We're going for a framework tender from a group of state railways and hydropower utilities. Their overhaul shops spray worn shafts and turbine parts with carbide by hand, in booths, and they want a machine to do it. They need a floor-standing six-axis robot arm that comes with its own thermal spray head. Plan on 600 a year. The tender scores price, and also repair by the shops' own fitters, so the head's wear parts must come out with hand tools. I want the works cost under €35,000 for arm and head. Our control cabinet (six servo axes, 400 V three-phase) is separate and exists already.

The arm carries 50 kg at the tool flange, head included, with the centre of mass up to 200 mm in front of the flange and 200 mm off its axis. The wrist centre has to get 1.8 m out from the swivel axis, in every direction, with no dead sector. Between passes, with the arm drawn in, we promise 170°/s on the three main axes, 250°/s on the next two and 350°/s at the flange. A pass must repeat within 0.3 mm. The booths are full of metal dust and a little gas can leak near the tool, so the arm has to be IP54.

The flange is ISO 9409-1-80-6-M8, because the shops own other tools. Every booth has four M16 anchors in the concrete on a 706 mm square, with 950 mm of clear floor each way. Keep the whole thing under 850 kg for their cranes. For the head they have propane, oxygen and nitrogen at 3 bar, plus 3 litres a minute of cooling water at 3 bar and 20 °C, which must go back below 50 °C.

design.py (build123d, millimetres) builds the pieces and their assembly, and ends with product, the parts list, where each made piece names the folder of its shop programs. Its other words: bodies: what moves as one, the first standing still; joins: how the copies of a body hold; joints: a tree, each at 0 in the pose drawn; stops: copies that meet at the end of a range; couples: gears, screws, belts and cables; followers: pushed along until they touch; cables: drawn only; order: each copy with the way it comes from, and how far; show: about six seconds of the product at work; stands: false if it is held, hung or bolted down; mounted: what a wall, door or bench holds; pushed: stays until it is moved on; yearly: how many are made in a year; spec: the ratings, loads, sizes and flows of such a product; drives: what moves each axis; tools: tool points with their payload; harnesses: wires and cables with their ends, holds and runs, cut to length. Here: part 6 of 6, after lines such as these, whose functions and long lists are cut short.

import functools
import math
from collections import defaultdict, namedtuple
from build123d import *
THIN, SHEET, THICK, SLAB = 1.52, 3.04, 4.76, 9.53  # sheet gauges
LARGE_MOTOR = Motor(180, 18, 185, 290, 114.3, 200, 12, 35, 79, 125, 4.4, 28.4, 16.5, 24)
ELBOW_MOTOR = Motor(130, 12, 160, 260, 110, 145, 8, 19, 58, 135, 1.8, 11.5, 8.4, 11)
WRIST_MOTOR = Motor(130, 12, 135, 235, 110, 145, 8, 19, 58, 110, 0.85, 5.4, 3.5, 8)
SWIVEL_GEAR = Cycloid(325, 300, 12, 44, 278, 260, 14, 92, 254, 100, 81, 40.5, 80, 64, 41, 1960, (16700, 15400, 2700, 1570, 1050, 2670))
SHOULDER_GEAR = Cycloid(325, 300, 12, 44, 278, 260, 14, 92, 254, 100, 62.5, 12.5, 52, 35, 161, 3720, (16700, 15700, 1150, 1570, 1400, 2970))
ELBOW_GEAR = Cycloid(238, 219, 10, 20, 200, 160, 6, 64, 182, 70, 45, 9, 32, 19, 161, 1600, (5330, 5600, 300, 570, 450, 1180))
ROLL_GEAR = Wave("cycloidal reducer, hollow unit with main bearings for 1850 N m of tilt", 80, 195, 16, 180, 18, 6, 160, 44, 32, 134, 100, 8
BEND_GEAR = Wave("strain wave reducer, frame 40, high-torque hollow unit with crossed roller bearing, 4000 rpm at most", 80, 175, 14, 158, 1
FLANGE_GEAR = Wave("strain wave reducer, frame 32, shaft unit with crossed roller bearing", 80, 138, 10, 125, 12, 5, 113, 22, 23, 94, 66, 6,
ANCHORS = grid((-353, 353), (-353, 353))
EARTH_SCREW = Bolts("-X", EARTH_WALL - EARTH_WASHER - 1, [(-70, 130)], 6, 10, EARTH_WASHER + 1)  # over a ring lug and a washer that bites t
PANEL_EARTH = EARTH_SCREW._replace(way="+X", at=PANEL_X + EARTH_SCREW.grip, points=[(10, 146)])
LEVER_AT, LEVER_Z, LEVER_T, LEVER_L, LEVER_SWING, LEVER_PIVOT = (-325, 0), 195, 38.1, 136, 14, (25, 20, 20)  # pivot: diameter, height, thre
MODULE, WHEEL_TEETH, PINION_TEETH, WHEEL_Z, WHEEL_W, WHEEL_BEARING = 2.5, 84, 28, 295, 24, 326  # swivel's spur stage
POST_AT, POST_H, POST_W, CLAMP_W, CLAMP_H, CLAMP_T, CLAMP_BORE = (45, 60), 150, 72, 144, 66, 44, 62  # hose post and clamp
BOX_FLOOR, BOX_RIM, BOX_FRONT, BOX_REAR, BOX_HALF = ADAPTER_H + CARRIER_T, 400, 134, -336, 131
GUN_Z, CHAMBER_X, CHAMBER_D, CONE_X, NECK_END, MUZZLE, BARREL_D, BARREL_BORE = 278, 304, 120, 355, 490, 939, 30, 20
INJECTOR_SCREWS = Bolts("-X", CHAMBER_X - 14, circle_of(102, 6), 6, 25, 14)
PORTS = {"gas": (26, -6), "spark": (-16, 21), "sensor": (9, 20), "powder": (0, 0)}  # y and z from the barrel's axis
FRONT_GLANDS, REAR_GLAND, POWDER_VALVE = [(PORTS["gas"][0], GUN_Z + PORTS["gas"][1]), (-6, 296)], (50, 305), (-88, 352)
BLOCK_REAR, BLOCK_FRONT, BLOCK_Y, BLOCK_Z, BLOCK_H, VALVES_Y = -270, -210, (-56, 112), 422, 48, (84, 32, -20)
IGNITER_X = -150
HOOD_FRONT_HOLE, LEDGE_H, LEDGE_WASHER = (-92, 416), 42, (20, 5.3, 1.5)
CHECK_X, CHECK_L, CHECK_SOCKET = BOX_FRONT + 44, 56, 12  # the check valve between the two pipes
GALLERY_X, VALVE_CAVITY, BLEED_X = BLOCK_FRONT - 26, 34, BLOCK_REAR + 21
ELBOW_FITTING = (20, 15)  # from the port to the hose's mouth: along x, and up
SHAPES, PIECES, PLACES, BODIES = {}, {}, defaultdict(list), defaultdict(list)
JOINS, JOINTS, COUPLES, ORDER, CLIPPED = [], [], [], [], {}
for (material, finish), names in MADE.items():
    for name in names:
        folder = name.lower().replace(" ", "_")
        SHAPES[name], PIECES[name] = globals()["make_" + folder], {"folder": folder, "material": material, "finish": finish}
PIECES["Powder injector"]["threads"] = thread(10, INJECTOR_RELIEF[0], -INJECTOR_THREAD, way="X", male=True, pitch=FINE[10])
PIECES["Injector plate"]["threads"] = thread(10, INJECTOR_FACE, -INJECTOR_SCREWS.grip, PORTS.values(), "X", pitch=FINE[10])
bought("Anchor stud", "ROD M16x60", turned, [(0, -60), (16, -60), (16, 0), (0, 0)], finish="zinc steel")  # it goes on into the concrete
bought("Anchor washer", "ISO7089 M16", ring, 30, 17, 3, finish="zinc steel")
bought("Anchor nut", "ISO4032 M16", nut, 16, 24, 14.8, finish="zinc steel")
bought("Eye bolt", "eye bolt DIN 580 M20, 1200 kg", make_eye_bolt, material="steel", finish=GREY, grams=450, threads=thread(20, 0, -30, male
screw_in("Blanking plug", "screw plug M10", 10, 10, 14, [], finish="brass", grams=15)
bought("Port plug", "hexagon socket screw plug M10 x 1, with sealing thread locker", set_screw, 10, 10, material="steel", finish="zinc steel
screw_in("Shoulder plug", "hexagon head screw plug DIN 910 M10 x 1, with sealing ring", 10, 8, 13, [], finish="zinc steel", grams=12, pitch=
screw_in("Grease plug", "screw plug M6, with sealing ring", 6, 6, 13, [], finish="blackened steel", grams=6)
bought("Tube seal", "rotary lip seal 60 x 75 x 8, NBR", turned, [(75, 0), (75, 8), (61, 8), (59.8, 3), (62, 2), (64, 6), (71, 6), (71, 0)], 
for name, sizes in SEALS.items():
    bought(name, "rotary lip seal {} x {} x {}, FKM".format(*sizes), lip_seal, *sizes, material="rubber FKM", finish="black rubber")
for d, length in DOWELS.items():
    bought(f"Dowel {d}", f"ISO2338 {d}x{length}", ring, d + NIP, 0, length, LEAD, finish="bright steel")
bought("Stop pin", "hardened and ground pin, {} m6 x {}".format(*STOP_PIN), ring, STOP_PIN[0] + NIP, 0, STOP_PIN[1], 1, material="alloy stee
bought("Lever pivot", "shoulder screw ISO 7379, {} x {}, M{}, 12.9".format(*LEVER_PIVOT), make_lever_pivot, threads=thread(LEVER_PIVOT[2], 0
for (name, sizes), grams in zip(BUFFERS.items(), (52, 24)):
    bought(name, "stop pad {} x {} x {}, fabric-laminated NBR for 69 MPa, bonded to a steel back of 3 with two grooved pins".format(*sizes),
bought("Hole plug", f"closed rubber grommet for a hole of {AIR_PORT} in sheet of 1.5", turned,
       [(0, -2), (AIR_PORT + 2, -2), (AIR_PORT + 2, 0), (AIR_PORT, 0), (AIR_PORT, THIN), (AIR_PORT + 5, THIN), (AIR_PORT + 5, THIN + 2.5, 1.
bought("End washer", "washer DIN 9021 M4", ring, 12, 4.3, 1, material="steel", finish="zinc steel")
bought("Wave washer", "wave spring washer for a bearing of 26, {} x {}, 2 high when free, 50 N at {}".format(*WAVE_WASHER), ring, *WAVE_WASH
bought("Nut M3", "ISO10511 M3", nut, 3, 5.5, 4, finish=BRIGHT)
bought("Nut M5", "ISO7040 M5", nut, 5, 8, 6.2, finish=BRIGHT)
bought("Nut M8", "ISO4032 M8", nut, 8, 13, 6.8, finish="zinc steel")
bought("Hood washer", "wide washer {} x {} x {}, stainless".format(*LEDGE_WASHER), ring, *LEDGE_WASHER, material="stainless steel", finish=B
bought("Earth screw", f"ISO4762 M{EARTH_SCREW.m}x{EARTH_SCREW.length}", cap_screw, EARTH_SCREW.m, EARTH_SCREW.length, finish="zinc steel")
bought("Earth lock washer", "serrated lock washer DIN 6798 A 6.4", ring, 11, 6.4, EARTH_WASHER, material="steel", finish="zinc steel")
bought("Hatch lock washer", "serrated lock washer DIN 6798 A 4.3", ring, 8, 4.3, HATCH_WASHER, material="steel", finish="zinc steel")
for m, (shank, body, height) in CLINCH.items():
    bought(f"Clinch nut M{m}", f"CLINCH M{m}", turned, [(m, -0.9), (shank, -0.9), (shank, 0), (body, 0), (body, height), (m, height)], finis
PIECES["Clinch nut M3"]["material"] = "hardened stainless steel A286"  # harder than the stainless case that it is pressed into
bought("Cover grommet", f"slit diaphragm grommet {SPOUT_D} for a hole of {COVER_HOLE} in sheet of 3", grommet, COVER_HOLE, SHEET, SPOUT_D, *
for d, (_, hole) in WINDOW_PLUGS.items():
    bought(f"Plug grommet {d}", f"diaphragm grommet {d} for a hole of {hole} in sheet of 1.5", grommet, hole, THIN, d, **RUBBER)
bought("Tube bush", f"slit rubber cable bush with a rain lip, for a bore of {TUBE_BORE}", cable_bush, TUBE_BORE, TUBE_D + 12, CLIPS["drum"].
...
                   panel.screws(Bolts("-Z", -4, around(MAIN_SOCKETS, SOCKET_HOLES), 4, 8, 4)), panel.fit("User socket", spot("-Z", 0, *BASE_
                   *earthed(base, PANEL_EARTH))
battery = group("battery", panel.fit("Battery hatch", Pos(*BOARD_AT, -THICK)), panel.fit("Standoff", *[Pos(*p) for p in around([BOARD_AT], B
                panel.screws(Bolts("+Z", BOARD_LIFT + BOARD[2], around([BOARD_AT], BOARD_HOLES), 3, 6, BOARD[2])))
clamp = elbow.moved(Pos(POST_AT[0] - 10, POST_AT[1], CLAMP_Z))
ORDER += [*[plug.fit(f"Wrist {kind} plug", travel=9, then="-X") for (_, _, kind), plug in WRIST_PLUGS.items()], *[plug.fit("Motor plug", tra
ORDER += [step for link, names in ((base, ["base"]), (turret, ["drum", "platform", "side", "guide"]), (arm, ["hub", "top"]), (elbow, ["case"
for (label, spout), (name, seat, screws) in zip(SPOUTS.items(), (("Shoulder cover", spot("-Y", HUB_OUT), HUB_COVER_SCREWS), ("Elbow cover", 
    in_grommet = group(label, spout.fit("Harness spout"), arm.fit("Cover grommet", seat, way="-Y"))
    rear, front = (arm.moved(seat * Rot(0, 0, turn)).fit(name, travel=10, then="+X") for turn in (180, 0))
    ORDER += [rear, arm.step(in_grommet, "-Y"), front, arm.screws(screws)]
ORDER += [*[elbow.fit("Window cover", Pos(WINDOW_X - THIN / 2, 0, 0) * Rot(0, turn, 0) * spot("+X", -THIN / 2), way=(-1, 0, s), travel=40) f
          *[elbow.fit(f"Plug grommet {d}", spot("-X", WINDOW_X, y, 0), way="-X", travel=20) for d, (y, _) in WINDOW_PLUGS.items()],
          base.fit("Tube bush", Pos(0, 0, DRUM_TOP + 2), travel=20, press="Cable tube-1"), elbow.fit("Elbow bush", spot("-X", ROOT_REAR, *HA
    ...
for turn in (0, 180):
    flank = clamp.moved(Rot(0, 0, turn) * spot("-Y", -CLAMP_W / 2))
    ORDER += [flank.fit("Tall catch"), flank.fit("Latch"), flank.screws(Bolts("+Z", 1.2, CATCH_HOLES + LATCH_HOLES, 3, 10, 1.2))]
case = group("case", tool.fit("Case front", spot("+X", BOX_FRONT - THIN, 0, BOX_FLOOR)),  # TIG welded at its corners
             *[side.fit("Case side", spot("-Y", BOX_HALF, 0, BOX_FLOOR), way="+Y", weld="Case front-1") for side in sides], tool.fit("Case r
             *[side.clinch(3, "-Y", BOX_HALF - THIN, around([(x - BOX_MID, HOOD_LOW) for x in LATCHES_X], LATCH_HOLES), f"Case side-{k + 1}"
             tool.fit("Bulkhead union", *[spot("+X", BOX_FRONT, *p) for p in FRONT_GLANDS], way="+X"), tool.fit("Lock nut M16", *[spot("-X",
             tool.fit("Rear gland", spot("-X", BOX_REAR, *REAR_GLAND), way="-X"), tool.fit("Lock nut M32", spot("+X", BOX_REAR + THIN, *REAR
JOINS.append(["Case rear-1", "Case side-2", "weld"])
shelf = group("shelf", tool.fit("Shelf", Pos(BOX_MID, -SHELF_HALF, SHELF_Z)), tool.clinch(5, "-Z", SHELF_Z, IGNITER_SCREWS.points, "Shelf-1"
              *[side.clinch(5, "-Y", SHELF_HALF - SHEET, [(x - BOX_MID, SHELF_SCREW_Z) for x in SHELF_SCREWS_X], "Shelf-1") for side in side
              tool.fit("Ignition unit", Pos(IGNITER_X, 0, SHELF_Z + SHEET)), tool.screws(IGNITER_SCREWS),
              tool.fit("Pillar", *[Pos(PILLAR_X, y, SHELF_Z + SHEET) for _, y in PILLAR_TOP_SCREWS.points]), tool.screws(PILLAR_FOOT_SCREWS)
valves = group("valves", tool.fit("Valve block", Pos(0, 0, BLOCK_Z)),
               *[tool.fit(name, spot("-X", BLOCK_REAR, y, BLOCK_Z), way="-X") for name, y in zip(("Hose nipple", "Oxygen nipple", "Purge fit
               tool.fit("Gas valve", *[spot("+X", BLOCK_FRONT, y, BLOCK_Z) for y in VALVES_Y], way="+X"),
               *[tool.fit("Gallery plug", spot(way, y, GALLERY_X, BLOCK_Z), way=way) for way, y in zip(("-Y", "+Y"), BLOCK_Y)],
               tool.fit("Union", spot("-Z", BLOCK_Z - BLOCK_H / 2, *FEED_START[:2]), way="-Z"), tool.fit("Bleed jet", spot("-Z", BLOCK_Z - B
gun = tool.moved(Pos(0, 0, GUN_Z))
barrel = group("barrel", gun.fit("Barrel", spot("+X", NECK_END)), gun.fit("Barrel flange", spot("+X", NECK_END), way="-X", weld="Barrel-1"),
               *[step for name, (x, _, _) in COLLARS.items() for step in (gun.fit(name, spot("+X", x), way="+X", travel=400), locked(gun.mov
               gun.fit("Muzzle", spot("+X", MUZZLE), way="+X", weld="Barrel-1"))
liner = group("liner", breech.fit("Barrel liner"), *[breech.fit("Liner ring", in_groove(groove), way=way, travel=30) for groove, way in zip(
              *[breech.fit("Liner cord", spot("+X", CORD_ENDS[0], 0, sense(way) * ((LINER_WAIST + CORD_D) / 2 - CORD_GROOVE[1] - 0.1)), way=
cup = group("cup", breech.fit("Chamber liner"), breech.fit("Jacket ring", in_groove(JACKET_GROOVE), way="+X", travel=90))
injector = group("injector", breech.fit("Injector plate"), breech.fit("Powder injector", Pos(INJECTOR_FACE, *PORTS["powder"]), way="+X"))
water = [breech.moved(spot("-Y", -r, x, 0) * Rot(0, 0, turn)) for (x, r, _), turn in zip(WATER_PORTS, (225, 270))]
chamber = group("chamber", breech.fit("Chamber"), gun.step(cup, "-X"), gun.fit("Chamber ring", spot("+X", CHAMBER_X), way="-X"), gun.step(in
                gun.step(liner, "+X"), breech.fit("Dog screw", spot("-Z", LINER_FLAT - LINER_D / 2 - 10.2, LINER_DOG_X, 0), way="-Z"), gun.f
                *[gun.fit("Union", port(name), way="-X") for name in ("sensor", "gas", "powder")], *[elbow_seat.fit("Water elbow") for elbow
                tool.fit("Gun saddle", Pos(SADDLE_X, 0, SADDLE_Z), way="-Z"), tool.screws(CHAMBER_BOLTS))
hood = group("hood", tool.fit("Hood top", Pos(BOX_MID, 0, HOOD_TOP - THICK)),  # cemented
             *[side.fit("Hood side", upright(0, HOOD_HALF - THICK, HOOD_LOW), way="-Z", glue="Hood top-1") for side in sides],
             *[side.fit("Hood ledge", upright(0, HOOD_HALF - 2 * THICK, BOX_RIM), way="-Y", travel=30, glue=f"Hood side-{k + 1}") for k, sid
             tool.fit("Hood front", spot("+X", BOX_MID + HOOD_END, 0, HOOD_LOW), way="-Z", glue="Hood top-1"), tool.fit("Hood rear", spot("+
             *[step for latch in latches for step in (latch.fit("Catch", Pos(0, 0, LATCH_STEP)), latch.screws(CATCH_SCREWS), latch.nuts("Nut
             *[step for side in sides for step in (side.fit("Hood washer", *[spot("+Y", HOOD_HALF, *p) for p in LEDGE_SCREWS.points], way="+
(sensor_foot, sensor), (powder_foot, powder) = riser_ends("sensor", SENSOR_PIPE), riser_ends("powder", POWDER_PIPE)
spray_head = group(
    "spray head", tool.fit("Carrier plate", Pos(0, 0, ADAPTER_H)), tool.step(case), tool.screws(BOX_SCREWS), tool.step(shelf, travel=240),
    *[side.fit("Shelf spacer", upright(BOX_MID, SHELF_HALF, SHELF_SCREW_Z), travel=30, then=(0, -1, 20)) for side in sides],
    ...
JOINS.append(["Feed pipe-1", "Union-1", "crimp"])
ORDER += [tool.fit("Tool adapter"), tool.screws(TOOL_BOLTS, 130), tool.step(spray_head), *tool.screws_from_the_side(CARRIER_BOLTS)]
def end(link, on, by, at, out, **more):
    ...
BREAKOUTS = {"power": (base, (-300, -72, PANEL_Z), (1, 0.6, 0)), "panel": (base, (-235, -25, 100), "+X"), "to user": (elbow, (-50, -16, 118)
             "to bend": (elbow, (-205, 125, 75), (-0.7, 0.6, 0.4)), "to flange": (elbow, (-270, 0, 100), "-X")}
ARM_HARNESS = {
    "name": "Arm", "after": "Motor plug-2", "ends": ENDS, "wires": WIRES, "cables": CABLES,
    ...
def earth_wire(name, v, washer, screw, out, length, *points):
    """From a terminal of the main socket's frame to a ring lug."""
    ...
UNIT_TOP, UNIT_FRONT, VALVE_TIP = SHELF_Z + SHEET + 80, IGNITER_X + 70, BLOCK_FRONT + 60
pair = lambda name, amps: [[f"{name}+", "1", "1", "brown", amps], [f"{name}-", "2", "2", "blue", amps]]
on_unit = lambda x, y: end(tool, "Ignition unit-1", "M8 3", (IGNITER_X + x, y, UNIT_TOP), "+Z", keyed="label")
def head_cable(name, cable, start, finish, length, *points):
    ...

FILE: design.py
HARNESSES = [
    ARM_HARNESS,
    earth_wire("Base earth", -50, "Earth lock washer-1", EARTH_SCREW, "-Y", 210, (-300, -108, 70), (-240, -112, 125)),
    earth_wire("Panel earth", 50, "Earth lock washer-3", PANEL_EARTH, "-Z", 190, (-320, -60, 158), (-315, 0, 140), (-340, 8, 115)),
    *[head_cable(f"Valve {k}", {"kind": "2x0.34 cable", "d": 4, "cores": pair(f"valve {k}", 0.35)}, on_unit(55, 0.6 * y - 12), end(tool, f"Gas valve-{k}", "M8 3", (VALVE_TIP, y, BLOCK_Z), "+X", keyed="label"), 150, (-70, y, 385))
      for k, y in enumerate(VALVES_Y, 1)],
    head_cable("Sensor", {"kind": "2x0.14 screened cable", "d": 3.6, "cores": pair("pressure", 0.02)}, on_unit(55, -48), end(sensor, "Pressure sensor-1", "M8 3", (0, 0, 52), "+Z"), 490,
               (-50, -70, 400), (BOX_FRONT, *HOOD_FRONT_HOLE), (210, -70, 465), (255, -25, 505)),
    head_cable("Spark", {"kind": "ignition cable", "d": 6, "amps": 0.1}, end(tool, "Ignition unit-1", "bullet", (UNIT_FRONT, -20, UNIT_TOP - 25), "+X", fitted_in_place=True),
               end(gun, "Spark plug-1", "bullet", (INJECTOR_SCREWS.at - 56, *PORTS["spark"]), "-X", fitted_in_place=True), 300, (BOX_FRONT - 12, *FRONT_GLANDS[1]), (BOX_FRONT + 24, *FRONT_GLANDS[1])),
    head_cable("Head supply", {"kind": "5x0.75 screened cable", "d": 8, "cores": [*pair("24V", 3.5), ["trigger", "3", "3", "black", 0.02], ["ready", "4", "4", "white", 0.02], ["PE", "5", "5", "green-yellow", 0]]},
               end(tool, "Ignition unit-1", "M12 5", (IGNITER_X - 70, 44, UNIT_TOP - 14), "-X"), end(tool, "Rear gland-1", "open", (BOX_REAR - 20, *REAR_GLAND), "+X", body=tool.body), 100),
    head_cable("Powder valve", {"kind": "2x0.34 cable", "d": 4, "cores": pair("powder valve", 0.35)}, on_unit(-20, -45),
               end(tool, "Powder valve-1", "M8 3", (BOX_REAR + 34, POWDER_VALVE[0], POWDER_VALVE[1] + 19), "+Z", keyed="label"), 225, (-195, -80, 400), (-255, -92, 435)),
    # Its swaged tube ends of 8 sit in the compression ends of the two valves.
    head_cable("Powder", {"kind": "blue PTFE hose 8x5, steel braided, 175 bar, with swaged tube ends", "d": 8}, end(tool, "Powder valve-1", "fitting", (BOX_REAR + THIN + 68, *POWDER_VALVE), "+X"),
               end(powder, "Powder check valve-1", "fitting", (0, 0, CHECK_L - CHECK_SOCKET), "+Z"), 725, (-120, -100, 352), (-20, -85, 360), (-15, 10, 405), (40, 45, 428), (80, -30, 425), (BOX_FRONT, HOOD_FRONT_HOLE[0] + 4, 410))]


def dressed(d, finish, *ways):
    """A hose that hangs free, through points given on links."""
    places = []
    for item in ways:
        if isinstance(item, Link):
            link = item
        else:
            places.append((link.body, Vector(link.at(*item))))
    path = [at for _, at in places]
    headings = [after - before for before, after in zip([path[0], *path], [*path[1:], path[-1]])]
    headings[-2:] = [Vector(way.X, way.Y, 0) for way in headings[-2:]]  # its end lies on the floor
    return {"d": d, "finish": finish, "through": [[body, list(at), list(way.normalized())] for (body, at), way in zip(places, headings)]}


def through_clamp(y, z):
    return clamp, (CLAMP_T, y, z), (-CLAMP_T, y, z)


def off_elbow(k):
    return water[k], (ELBOW_FITTING[0] - 2, 0, ELBOW_FITTING[1]), (ELBOW_FITTING[0] + 15, 0, ELBOW_FITTING[1] + 2)


def off_nipple(k):
    return tool, (BLOCK_REAR - (56, 56, 18)[k], VALVES_Y[k], BLOCK_Z), (BOX_REAR - 30, VALVES_Y[k], BLOCK_Z)


# The spray booth's own lines, which slide in the clamp and go on to its gas rack, powder feeder and chiller: propane, oxygen, the head's cable, nitrogen, powder, and water in and out.
# They are only drawn. They can't follow the wrist's whole range, so the controller's limits are set narrower while the head is on
HOSES = [
    dressed(30, "#c2382e rubber", *off_nipple(0), (-480, 95, 375), (-585, 95, 190), (-570, 90, -50), elbow, (719, 80, 582), (440, 75, 470), *through_clamp(6, 13),
            turret, (-975, 60, 1480), (-1140, 60, 1220), (-1115, 15, 880), (-1120, 55, 550), (-1095, 128, 280), (-1010, 290, 10), base, (-1350, 330, -10)),
    dressed(20, "black rubber", *off_nipple(1), (-450, 50, 370), (-505, 70, 200), (-520, 78, 10), elbow, (640, 72, 570), (400, 72, 480), *through_clamp(15, -12),
            turret, (-965, 88, 1455), (-1128, 88, 1210), (-1125, 50, 880), (-1135, 90, 550), (-1115, 165, 280), (-1040, 330, 5), base, (-1350, 370, -15)),
    dressed(20, "black rubber", tool, (BOX_REAR - 20, *REAR_GLAND), (BOX_REAR - 50, *REAR_GLAND), (-455, 62, 250), (-440, 62, -50), elbow, (816, 60, 549), (580, 55, 440), (360, 52, 450), *through_clamp(-8, -17),
            turret, (-955, 30, 1450), (-1135, 20, 1170), (-1020, -40, 880), (-800, -20, 700), (-480, -10, 640), (-150, 40, 705), (200, 90, 790), (380, 10, 785), (395, -200, 620), (345, -477, 343), (215, -690, 70), (60, -740, -12),
            base, (-310, -675, -15)),
    dressed(8, "#1f63c6 plastic", *off_nipple(2), (-420, 30, 350), (-385, 115, 150), (-420, 100, -50), elbow, (864, 110, 486), (560, 110, 365), (330, 70, 450), *through_clamp(-22, 2),
            turret, (-968, 34, 1490), (-1160, 34, 1230), (-1150, 0, 880), (-1150, -50, 420), (-1120, 100, 150), (-1040, 240, 0), base, (-1350, 290, -21)),
    dressed(8, "#1f63c6 plastic", tool, (BOX_REAR - 18, *POWDER_VALVE), (BOX_REAR - 45, *POWDER_VALVE), (-425, -20, 250), (-395, 105, 100),
            elbow, (806, 110, 631), (636, 110, 518), (480, 100, 415), *through_clamp(-19, 13),
            turret, (-975, 86, 1495), (-1165, 84, 1230), (-1150, 35, 880), (-1160, 40, 500), (-1140, 140, 150), (-1060, 260, 0), base, (-1350, 305, -21)),
    dressed(8, "#d9d6cc plastic", *off_elbow(0), tool, (240, -135, 170), (120, -150, 70), (-90, -100, -50), (-213, -70, -145), elbow, (981, -60, 431), (724, 0, 491), (480, 45, 440), *through_clamp(-13, -2),
            turret, (-960, 50, 1470), (-1145, 45, 1200), (-1135, -15, 880), (-1135, -20, 460), (-1105, 85, 150), (-1020, 222, 0), base, (-1350, 275, -21)),
    dressed(8, "#d9d6cc plastic", *off_elbow(1), tool, (370, -85, 205), (250, -145, 150), (120, -160, 60), (-90, -110, -58), (-205, -78, -155), elbow, (975, -62, 418), (715, 5, 478), (470, 80, 425), *through_clamp(25, 2),
            turret, (-972, 100, 1475), (-1150, 102, 1215), (-1140, 68, 880), (-1155, 105, 500), (-1140, 185, 200), (-1070, 355, 0), base, (-1350, 395, -21))]


def copies(name):
    piece = SHAPES[name]()
    return [place * piece for place in PLACES[name]]


if __name__ == "__main__":
    assembly = Compound(children=[
        *copies("Floor plate"),  # Floor plate
        *copies("Anchor stud"),  # Anchor stud
        *copies("Anchor washer"),  # Anchor washer
        *copies("Anchor nut"),  # Anchor nut
        *copies("Swivel reducer case"),  # Swivel reducer case
        *copies("Swivel reducer carrier"),  # Swivel reducer carrier
        *copies("Swivel reducer sun gear"),  # Swivel reducer sun gear
        *copies("Swivel reducer main bearing"),  # Swivel reducer main bearing
        *copies("Swivel reducer crank"),  # Swivel reducer crank
        *copies("Swivel reducer disc"),  # Swivel reducer disc
        *copies("Swivel wheel"),  # Swivel wheel
        *copies("Screw M6x25"),  # Screw M6x25
        *copies("Base"),  # Base
        *copies("Buffer"),  # Buffer
        *copies("Stop lever"),  # Stop lever
        *copies("Lever pivot"),  # Lever pivot
        *copies("Port plug"),  # Port plug
        *copies("Turret"),  # Turret
        *copies("Tube seal"),  # Tube seal
        *copies("Bearing 6816 inner ring"),  # Bearing 6816 inner ring
        *copies("Bearing 6816 outer ring"),  # Bearing 6816 outer ring
        *copies("Stop pin"),  # Stop pin
        *copies("Screw M12x60"),  # Screw M12x60
        *copies("Dowel 12"),  # Dowel 12
        *copies("Screw M12x40"),  # Screw M12x40
        *copies("Cable tube"),  # Cable tube
        *copies("Screw M6x16"),  # Screw M6x16
        *copies("Screw M20x50"),  # Screw M20x50
        *copies("Earth lock washer"),  # Earth lock washer
        *copies("Earth screw"),  # Earth screw
        *copies("Large motor frame"),  # Large motor frame
        *copies("Large motor stator"),  # Large motor stator
        *copies("Large motor rotor"),  # Large motor rotor
        *copies("Large motor brake"),  # Large motor brake
        *copies("Large motor encoder"),  # Large motor encoder
        *copies("Large motor bearing"),  # Large motor bearing
        *copies("Swivel pinion"),  # Swivel pinion
        *copies("Pinion set screw"),  # Pinion set screw
        *copies("Pinion washer"),  # Pinion washer
        *copies("Screw M8x20"),  # Screw M8x20
        *copies("Screw M12x35"),  # Screw M12x35
        *copies("Eye bolt"),  # Eye bolt
        *copies("Blanking plug"),  # Blanking plug
        *copies("Shoulder plug"),  # Shoulder plug
        *copies("Shoulder reducer case"),  # Shoulder reducer case
        *copies("Shoulder reducer carrier"),  # Shoulder reducer carrier
        *copies("Shoulder reducer sun gear"),  # Shoulder reducer sun gear
        *copies("Shoulder reducer main bearing"),  # Shoulder reducer main bearing
        *copies("Shoulder reducer crank"),  # Shoulder reducer crank
        *copies("Shoulder reducer disc"),  # Shoulder reducer disc
        *copies("Shoulder stop"),  # Shoulder stop
        *copies("Screw M12x90"),  # Screw M12x90
        *copies("Screw M8x80"),  # Screw M8x80
        *copies("Lower arm"),  # Lower arm
        *copies("Elbow adapter"),  # Elbow adapter
        *copies("Elbow motor frame"),  # Elbow motor frame
        *copies("Elbow motor stator"),  # Elbow motor stator
        *copies("Elbow motor rotor"),  # Elbow motor rotor
        *copies("Elbow motor brake"),  # Elbow motor brake
        *copies("Elbow motor encoder"),  # Elbow motor encoder
        *copies("Elbow motor bearing"),  # Elbow motor bearing
        *copies("Screw M8x25"),  # Screw M8x25
        *copies("Elbow housing"),  # Elbow housing
        *copies("Elbow reducer case"),  # Elbow reducer case
        *copies("Elbow reducer carrier"),  # Elbow reducer carrier
        *copies("Elbow reducer sun gear"),  # Elbow reducer sun gear
        *copies("Elbow reducer main bearing"),  # Elbow reducer main bearing
        *copies("Elbow reducer crank"),  # Elbow reducer crank
        *copies("Elbow reducer disc"),  # Elbow reducer disc
        *copies("Elbow stop"),  # Elbow stop
        *copies("Elbow buffer"),  # Elbow buffer
        *copies("Screw M10x45"),  # Screw M10x45
        *copies("Screw M10x70"),  # Screw M10x70
        *copies("Screw M6x35"),  # Screw M6x35
        *copies("Dowel 10"),  # Dowel 10
        *copies("Screw M10x35"),  # Screw M10x35
        *copies("Roll reducer housing"),  # Roll reducer housing
        *copies("Roll reducer output"),  # Roll reducer output
        *copies("Roll reducer input"),  # Roll reducer input
        *copies("Roll reducer main bearing"),  # Roll reducer main bearing
        *copies("Roll sleeve"),  # Roll sleeve
        *copies("Screw M5x14"),  # Screw M5x14
        *copies("Screw M6x30"),  # Screw M6x30
        *copies("Bearing 6010 inner ring"),  # Bearing 6010 inner ring
        *copies("Bearing 6010 outer ring"),  # Bearing 6010 outer ring
        *copies("Belt case"),  # Belt case
        *copies("Screw M10x25"),  # Screw M10x25
        *copies("Key 14"),  # Key 14
        *copies("Roll pulley"),  # Roll pulley
        *copies("Set screw"),  # Set screw
        *copies("Dowel 6"),  # Dowel 6
        *copies("Roll flange"),  # Roll flange
        *copies("Forearm"),  # Forearm
        *copies("Screw M10x100"),  # Screw M10x100
        *copies("Motor pulley"),  # Motor pulley
        *copies("Wrist motor frame"),  # Wrist motor frame
        *copies("Wrist motor stator"),  # Wrist motor stator
        *copies("Wrist motor rotor"),  # Wrist motor rotor
        *copies("Wrist motor brake"),  # Wrist motor brake
        *copies("Wrist motor encoder"),  # Wrist motor encoder
        *copies("Wrist motor bearing"),  # Wrist motor bearing
        *copies("Nut bar"),  # Nut bar
        *copies("Screw M8x35"),  # Screw M8x35
        *copies("Roll belt"),  # Roll belt
        *copies("Cross shaft"),  # Cross shaft
        *copies("Bearing 6000 inner ring"),  # Bearing 6000 inner ring
        *copies("Bearing 6000 outer ring"),  # Bearing 6000 outer ring
        *copies("Key 3"),  # Key 3
        *copies("Small mitre gear"),  # Small mitre gear
        *copies("End washer"),  # End washer
        *copies("Screw M4x8"),  # Screw M4x8
        *copies("Cross seal"),  # Cross seal
        *copies("Cross spacer"),  # Cross spacer
        *copies("Wave washer"),  # Wave washer
        *copies("Wrist drive pulley"),  # Wrist drive pulley
        *copies("Wrist pulley"),  # Wrist pulley
        *copies("Wrist cheek"),  # Wrist cheek
        *copies("Idler eccentric"),  # Idler eccentric
        *copies("Flange reducer housing"),  # Flange reducer housing
        *copies("Flange reducer output"),  # Flange reducer output
        *copies("Flange reducer input"),  # Flange reducer input
        *copies("Bend reducer housing"),  # Bend reducer housing
        *copies("Bend reducer output"),  # Bend reducer output
        *copies("Bend reducer input"),  # Bend reducer input
        *copies("Bend stub"),  # Bend stub
        *copies("Screw M4x10"),  # Screw M4x10
        *copies("Key 8"),  # Key 8
        *copies("Large mitre gear"),  # Large mitre gear
        *copies("Flange shaft"),  # Flange shaft
        *copies("Bearing 6700 inner ring"),  # Bearing 6700 inner ring
        *copies("Bearing 6700 outer ring"),  # Bearing 6700 outer ring
        *copies("Bearing 6800 inner ring"),  # Bearing 6800 inner ring
        *copies("Bearing 6800 outer ring"),  # Bearing 6800 outer ring
        *copies("Bend nose"),  # Bend nose
        *copies("Steady sleeve"),  # Steady sleeve
        *copies("Bend tube"),  # Bend tube
        *copies("Bend tail"),  # Bend tail
        *copies("Cartridge"),  # Cartridge
        *copies("Cartridge seal"),  # Cartridge seal
        *copies("Bearing 6005 inner ring"),  # Bearing 6005 inner ring
        *copies("Bearing 6005 outer ring"),  # Bearing 6005 outer ring
        *copies("Bearing 6906 inner ring"),  # Bearing 6906 inner ring
        *copies("Bearing 6906 outer ring"),  # Bearing 6906 outer ring
        *copies("Shaft collar"),  # Shaft collar
        *copies("Wrist head"),  # Wrist head
        *copies("Bearing 6810 inner ring"),  # Bearing 6810 inner ring
        *copies("Bearing 6810 outer ring"),  # Bearing 6810 outer ring
        *copies("Wrist yoke"),  # Wrist yoke
        *copies("Screw M8x30"),  # Screw M8x30
        *copies("Screw M6x40"),  # Screw M6x40
        *copies("Wrist cap"),  # Wrist cap
        *copies("Grease plug"),  # Grease plug
        *copies("Wrist belt"),  # Wrist belt
        *copies("Screw M4x30"),  # Screw M4x30
        *copies("Cheek cover"),  # Cheek cover
        *copies("Screw M4x12"),  # Screw M4x12
        *copies("Screw M5x20"),  # Screw M5x20
        *copies("Tool flange"),  # Tool flange
        *copies("Bearing 6805 inner ring"),  # Bearing 6805 inner ring
        *copies("Bearing 6805 outer ring"),  # Bearing 6805 outer ring
        *copies("Bend pulley"),  # Bend pulley
        *copies("Coupling"),  # Coupling
        *copies("Motor cover"),  # Motor cover
        *copies("Bend belt"),  # Bend belt
        *copies("Belt lid"),  # Belt lid
        *copies("Socket plate"),  # Socket plate
        *copies("User socket"),  # User socket
        *copies("Lock nut M32"),  # Lock nut M32
        *copies("Hole plug"),  # Hole plug
        *copies("Connector panel"),  # Connector panel
        *copies("Main socket"),  # Main socket
        *copies("Signal socket"),  # Signal socket
        *copies("Battery hatch"),  # Battery hatch
        *copies("Standoff"),  # Standoff
        *copies("Battery board"),  # Battery board

        *copies("Screw M3x6"),  # Screw M3x6
        *copies("Wrist motor plug"),  # Wrist motor plug
        *copies("Wrist encoder plug"),  # Wrist encoder plug
        *copies("Motor plug"),  # Motor plug
        *copies("Cable clip 21"),  # Cable clip 21
        *copies("Screw M6x10"),  # Screw M6x10
        *copies("Cable clip 15"),  # Cable clip 15
        *copies("Cable clip 11"),  # Cable clip 11
        *copies("Clip spacer"),  # Clip spacer
        *copies("Harness spout"),  # Harness spout
        *copies("Cover grommet"),  # Cover grommet
        *copies("Shoulder cover"),  # Shoulder cover
        *copies("Screw M5x12"),  # Screw M5x12
        *copies("Elbow cover"),  # Elbow cover
        *copies("Window cover"),  # Window cover
        *copies("Plug grommet 28"),  # Plug grommet 28
        *copies("Plug grommet 15"),  # Plug grommet 15
        *copies("Tube bush"),  # Tube bush
        *copies("Elbow bush"),  # Elbow bush
        *copies("Shoulder guide"),  # Shoulder guide
        *copies("Screw M4x16"),  # Screw M4x16
        *copies("Elbow duct"),  # Elbow duct
        *copies("Side plate"),  # Side plate
        *copies("Screw M6x20"),  # Screw M6x20
        *copies("Hatch lock washer"),  # Hatch lock washer
        *copies("Post foot"),  # Post foot
        *copies("Hose post"),  # Hose post
        *copies("Nut M8"),  # Nut M8
        *copies("Clamp foot"),  # Clamp foot
        *copies("Clamp cap"),  # Clamp cap
        *copies("Tall catch"),  # Tall catch
        *copies("Latch"),  # Latch
        *copies("Screw M3x10"),  # Screw M3x10
        *copies("Case front"),  # Case front
        *copies("Case side"),  # Case side
        *copies("Case rear"),  # Case rear
        *copies("Clinch nut M3"),  # Clinch nut M3
        *copies("Bulkhead union"),  # Bulkhead union
        *copies("Lock nut M16"),  # Lock nut M16
        *copies("Rear gland"),  # Rear gland
        *copies("Shelf"),  # Shelf
        *copies("Clinch nut M5"),  # Clinch nut M5
        *copies("Ignition unit"),  # Ignition unit
        *copies("Screw M5x10"),  # Screw M5x10
        *copies("Pillar"),  # Pillar
        *copies("Screw M6x12"),  # Screw M6x12
        *copies("Valve block"),  # Valve block
        *copies("Hose nipple"),  # Hose nipple
        *copies("Oxygen nipple"),  # Oxygen nipple
        *copies("Purge fitting"),  # Purge fitting
        *copies("Gas valve"),  # Gas valve
        *copies("Gallery plug"),  # Gallery plug
        *copies("Union"),  # Union
        *copies("Bleed jet"),  # Bleed jet
        *copies("Barrel"),  # Barrel
        *copies("Barrel flange"),  # Barrel flange
        *copies("Large collar"),  # Large collar
        *copies("Small collar"),  # Small collar
        *copies("Muzzle"),  # Muzzle
        *copies("Barrel liner"),  # Barrel liner
        *copies("Liner ring"),  # Liner ring
        *copies("Liner cord"),  # Liner cord
        *copies("Chamber liner"),  # Chamber liner
        *copies("Jacket ring"),  # Jacket ring
        *copies("Injector plate"),  # Injector plate
        *copies("Powder injector"),  # Powder injector
        *copies("Chamber"),  # Chamber
        *copies("Chamber ring"),  # Chamber ring
        *copies("Dog screw"),  # Dog screw
        *copies("Spark plug"),  # Spark plug
        *copies("Water elbow"),  # Water elbow
        *copies("Gun saddle"),  # Gun saddle
        *copies("Hood top"),  # Hood top
        *copies("Hood side"),  # Hood side
        *copies("Hood ledge"),  # Hood ledge
        *copies("Hood front"),  # Hood front
        *copies("Hood rear"),  # Hood rear
        *copies("Catch"),  # Catch
        *copies("Screw M3x16"),  # Screw M3x16
        *copies("Nut M3"),  # Nut M3
        *copies("Hood washer"),  # Hood washer
        *copies("Nut M5"),  # Nut M5
        *copies("Carrier plate"),  # Carrier plate
        *copies("Shelf spacer"),  # Shelf spacer
        *copies("Case strip"),  # Case strip
        *copies("Powder valve"),  # Powder valve
        *copies("Gun leg"),  # Gun leg
        *copies("Screw M10x110"),  # Screw M10x110
        *copies("Barrel ring"),  # Barrel ring
        *copies("Gas pipe"),  # Gas pipe
        *copies("Check valve"),  # Check valve
        *copies("Feed pipe"),  # Feed pipe
        *copies("Screw M6x50"),  # Screw M6x50
        *copies("Sensor pipe"),  # Sensor pipe
        *copies("Pressure sensor"),  # Pressure sensor
        *copies("Powder pipe"),  # Powder pipe
        *copies("Powder check valve"),  # Powder check valve
        *copies("Tool pin"),  # Tool pin
        *copies("Tool adapter"),  # Tool adapter
    ])

EFFICIENCY = 0.8


def drive(joint, name, copy, motor, ratio, gear_rated, gear_peak, speed, **more):
    """What motor and gearing give at the joint, and no more than the reducer bears."""
    rated = motor.torque * ratio * EFFICIENCY
    return {"joint": joint, "by": [f"{name} motor stator-{copy}", f"{name} motor rotor-{copy}"], "rated": int(min(rated, gear_rated)), "peak": int(min(2.5 * rated, gear_peak)), "speed": speed, "brake": True, **more}


product = {
    "name": "Six-axis industrial arm with thermal spray head",
    "yearly": 600,
    "pieces": PIECES,
    "bodies": BODIES,
    "joins": JOINS,
    "joints": JOINTS,
    "couples": COUPLES,
    "followers": [{"joint": "stop lever", "between": ["Stop lever-1", "Stop pin-1"], "pushed": True}],
    "stops": [{"joint": "stop lever", "at": at, "between": ["Stop lever-1", f"Buffer-{k}"]} for k, at in enumerate((-LEVER_SWING, LEVER_SWING), 1)],
    "drives": [drive("swivel", "Large", 1, LARGE_MOTOR, SWIVEL_GEAR.ratio * WHEEL_TEETH / PINION_TEETH, SWIVEL_GEAR.torque, 2.5 * SWIVEL_GEAR.torque, 170),
               drive("shoulder", "Large", 2, LARGE_MOTOR, SHOULDER_GEAR.ratio, SHOULDER_GEAR.torque, 2.5 * SHOULDER_GEAR.torque, 170),
               drive("elbow", "Elbow", 1, ELBOW_MOTOR, ELBOW_GEAR.ratio, ELBOW_GEAR.torque, 2.5 * ELBOW_GEAR.torque, 170),
               drive("roll", "Wrist", 1, WRIST_MOTOR, ROLL_GEAR.ratio, ROLL_GEAR.torque, ROLL_GEAR.peak, 250),
               drive("bend", "Wrist", 2, WRIST_MOTOR, BEND_GEAR.ratio, BEND_GEAR.torque, BEND_GEAR.peak, 250, **{"with": "roll"}),
               drive("flange", "Wrist", 3, WRIST_MOTOR, FLANGE_GEAR.ratio, FLANGE_GEAR.torque, FLANGE_GEAR.peak, 350, **{"with": "roll"})],  # its motor turns with the bend too
    "tools": [{"on": "Tool flange-1", "at": tool.at(0, 0, 0), "payload_kg": 50}],  # the head is part of this load
    "harnesses": HARNESSES,
    "cables": HOSES,
    "order": ORDER,
    "show": [{"move": {"swivel": -30, "shoulder": 45, "elbow": 22, "roll": 14, "bend": 15, "flange": 20}, "seconds": 1.2},
             {"move": {"swivel": 15, "roll": -10, "flange": -20}, "seconds": 1, "steady": True},
             {"move": {"shoulder": 62, "elbow": 26, "bend": 36}, "seconds": 0.5},
             {"move": {"swivel": -95, "roll": 14, "flange": 20}, "seconds": 1.3, "steady": True},
             {"move": {"swivel": 88, "shoulder": 30, "elbow": 18, "roll": -15, "bend": 5, "flange": -25}, "seconds": 1.8},
             {"move": {"swivel": 0, "shoulder": 0, "elbow": 0, "roll": 0, "bend": 0, "flange": 0}, "seconds": 1.2}],
    "stands": False,
    "mounted": ["Floor plate-1", *[f"Anchor stud-{k + 1}" for k in range(len(ANCHORS))]],
    # IP54 is the arm's, not the vented head's: covers lie on liquid gasket, and rubber closes round the harness and its spouts at base, lower arm and elbow.
    "spec": {"grams": 715000, "volts": 400, "ip": 54, "mates": [["Tool flange-1", "PCD 80"]],
             "flows": [{"of": "gas", "bar": 3, "in": tool.at(GALLERY_X, 0, BLOCK_Z), "out": gun.at(MUZZLE - 3, 0, 0), "bore": 5},
                       {"of": "water", "bar": 3, "in": water[0].at(0, 0, 4), "out": water[1].at(0, 0, 4), "bore": 1.5}]},
}
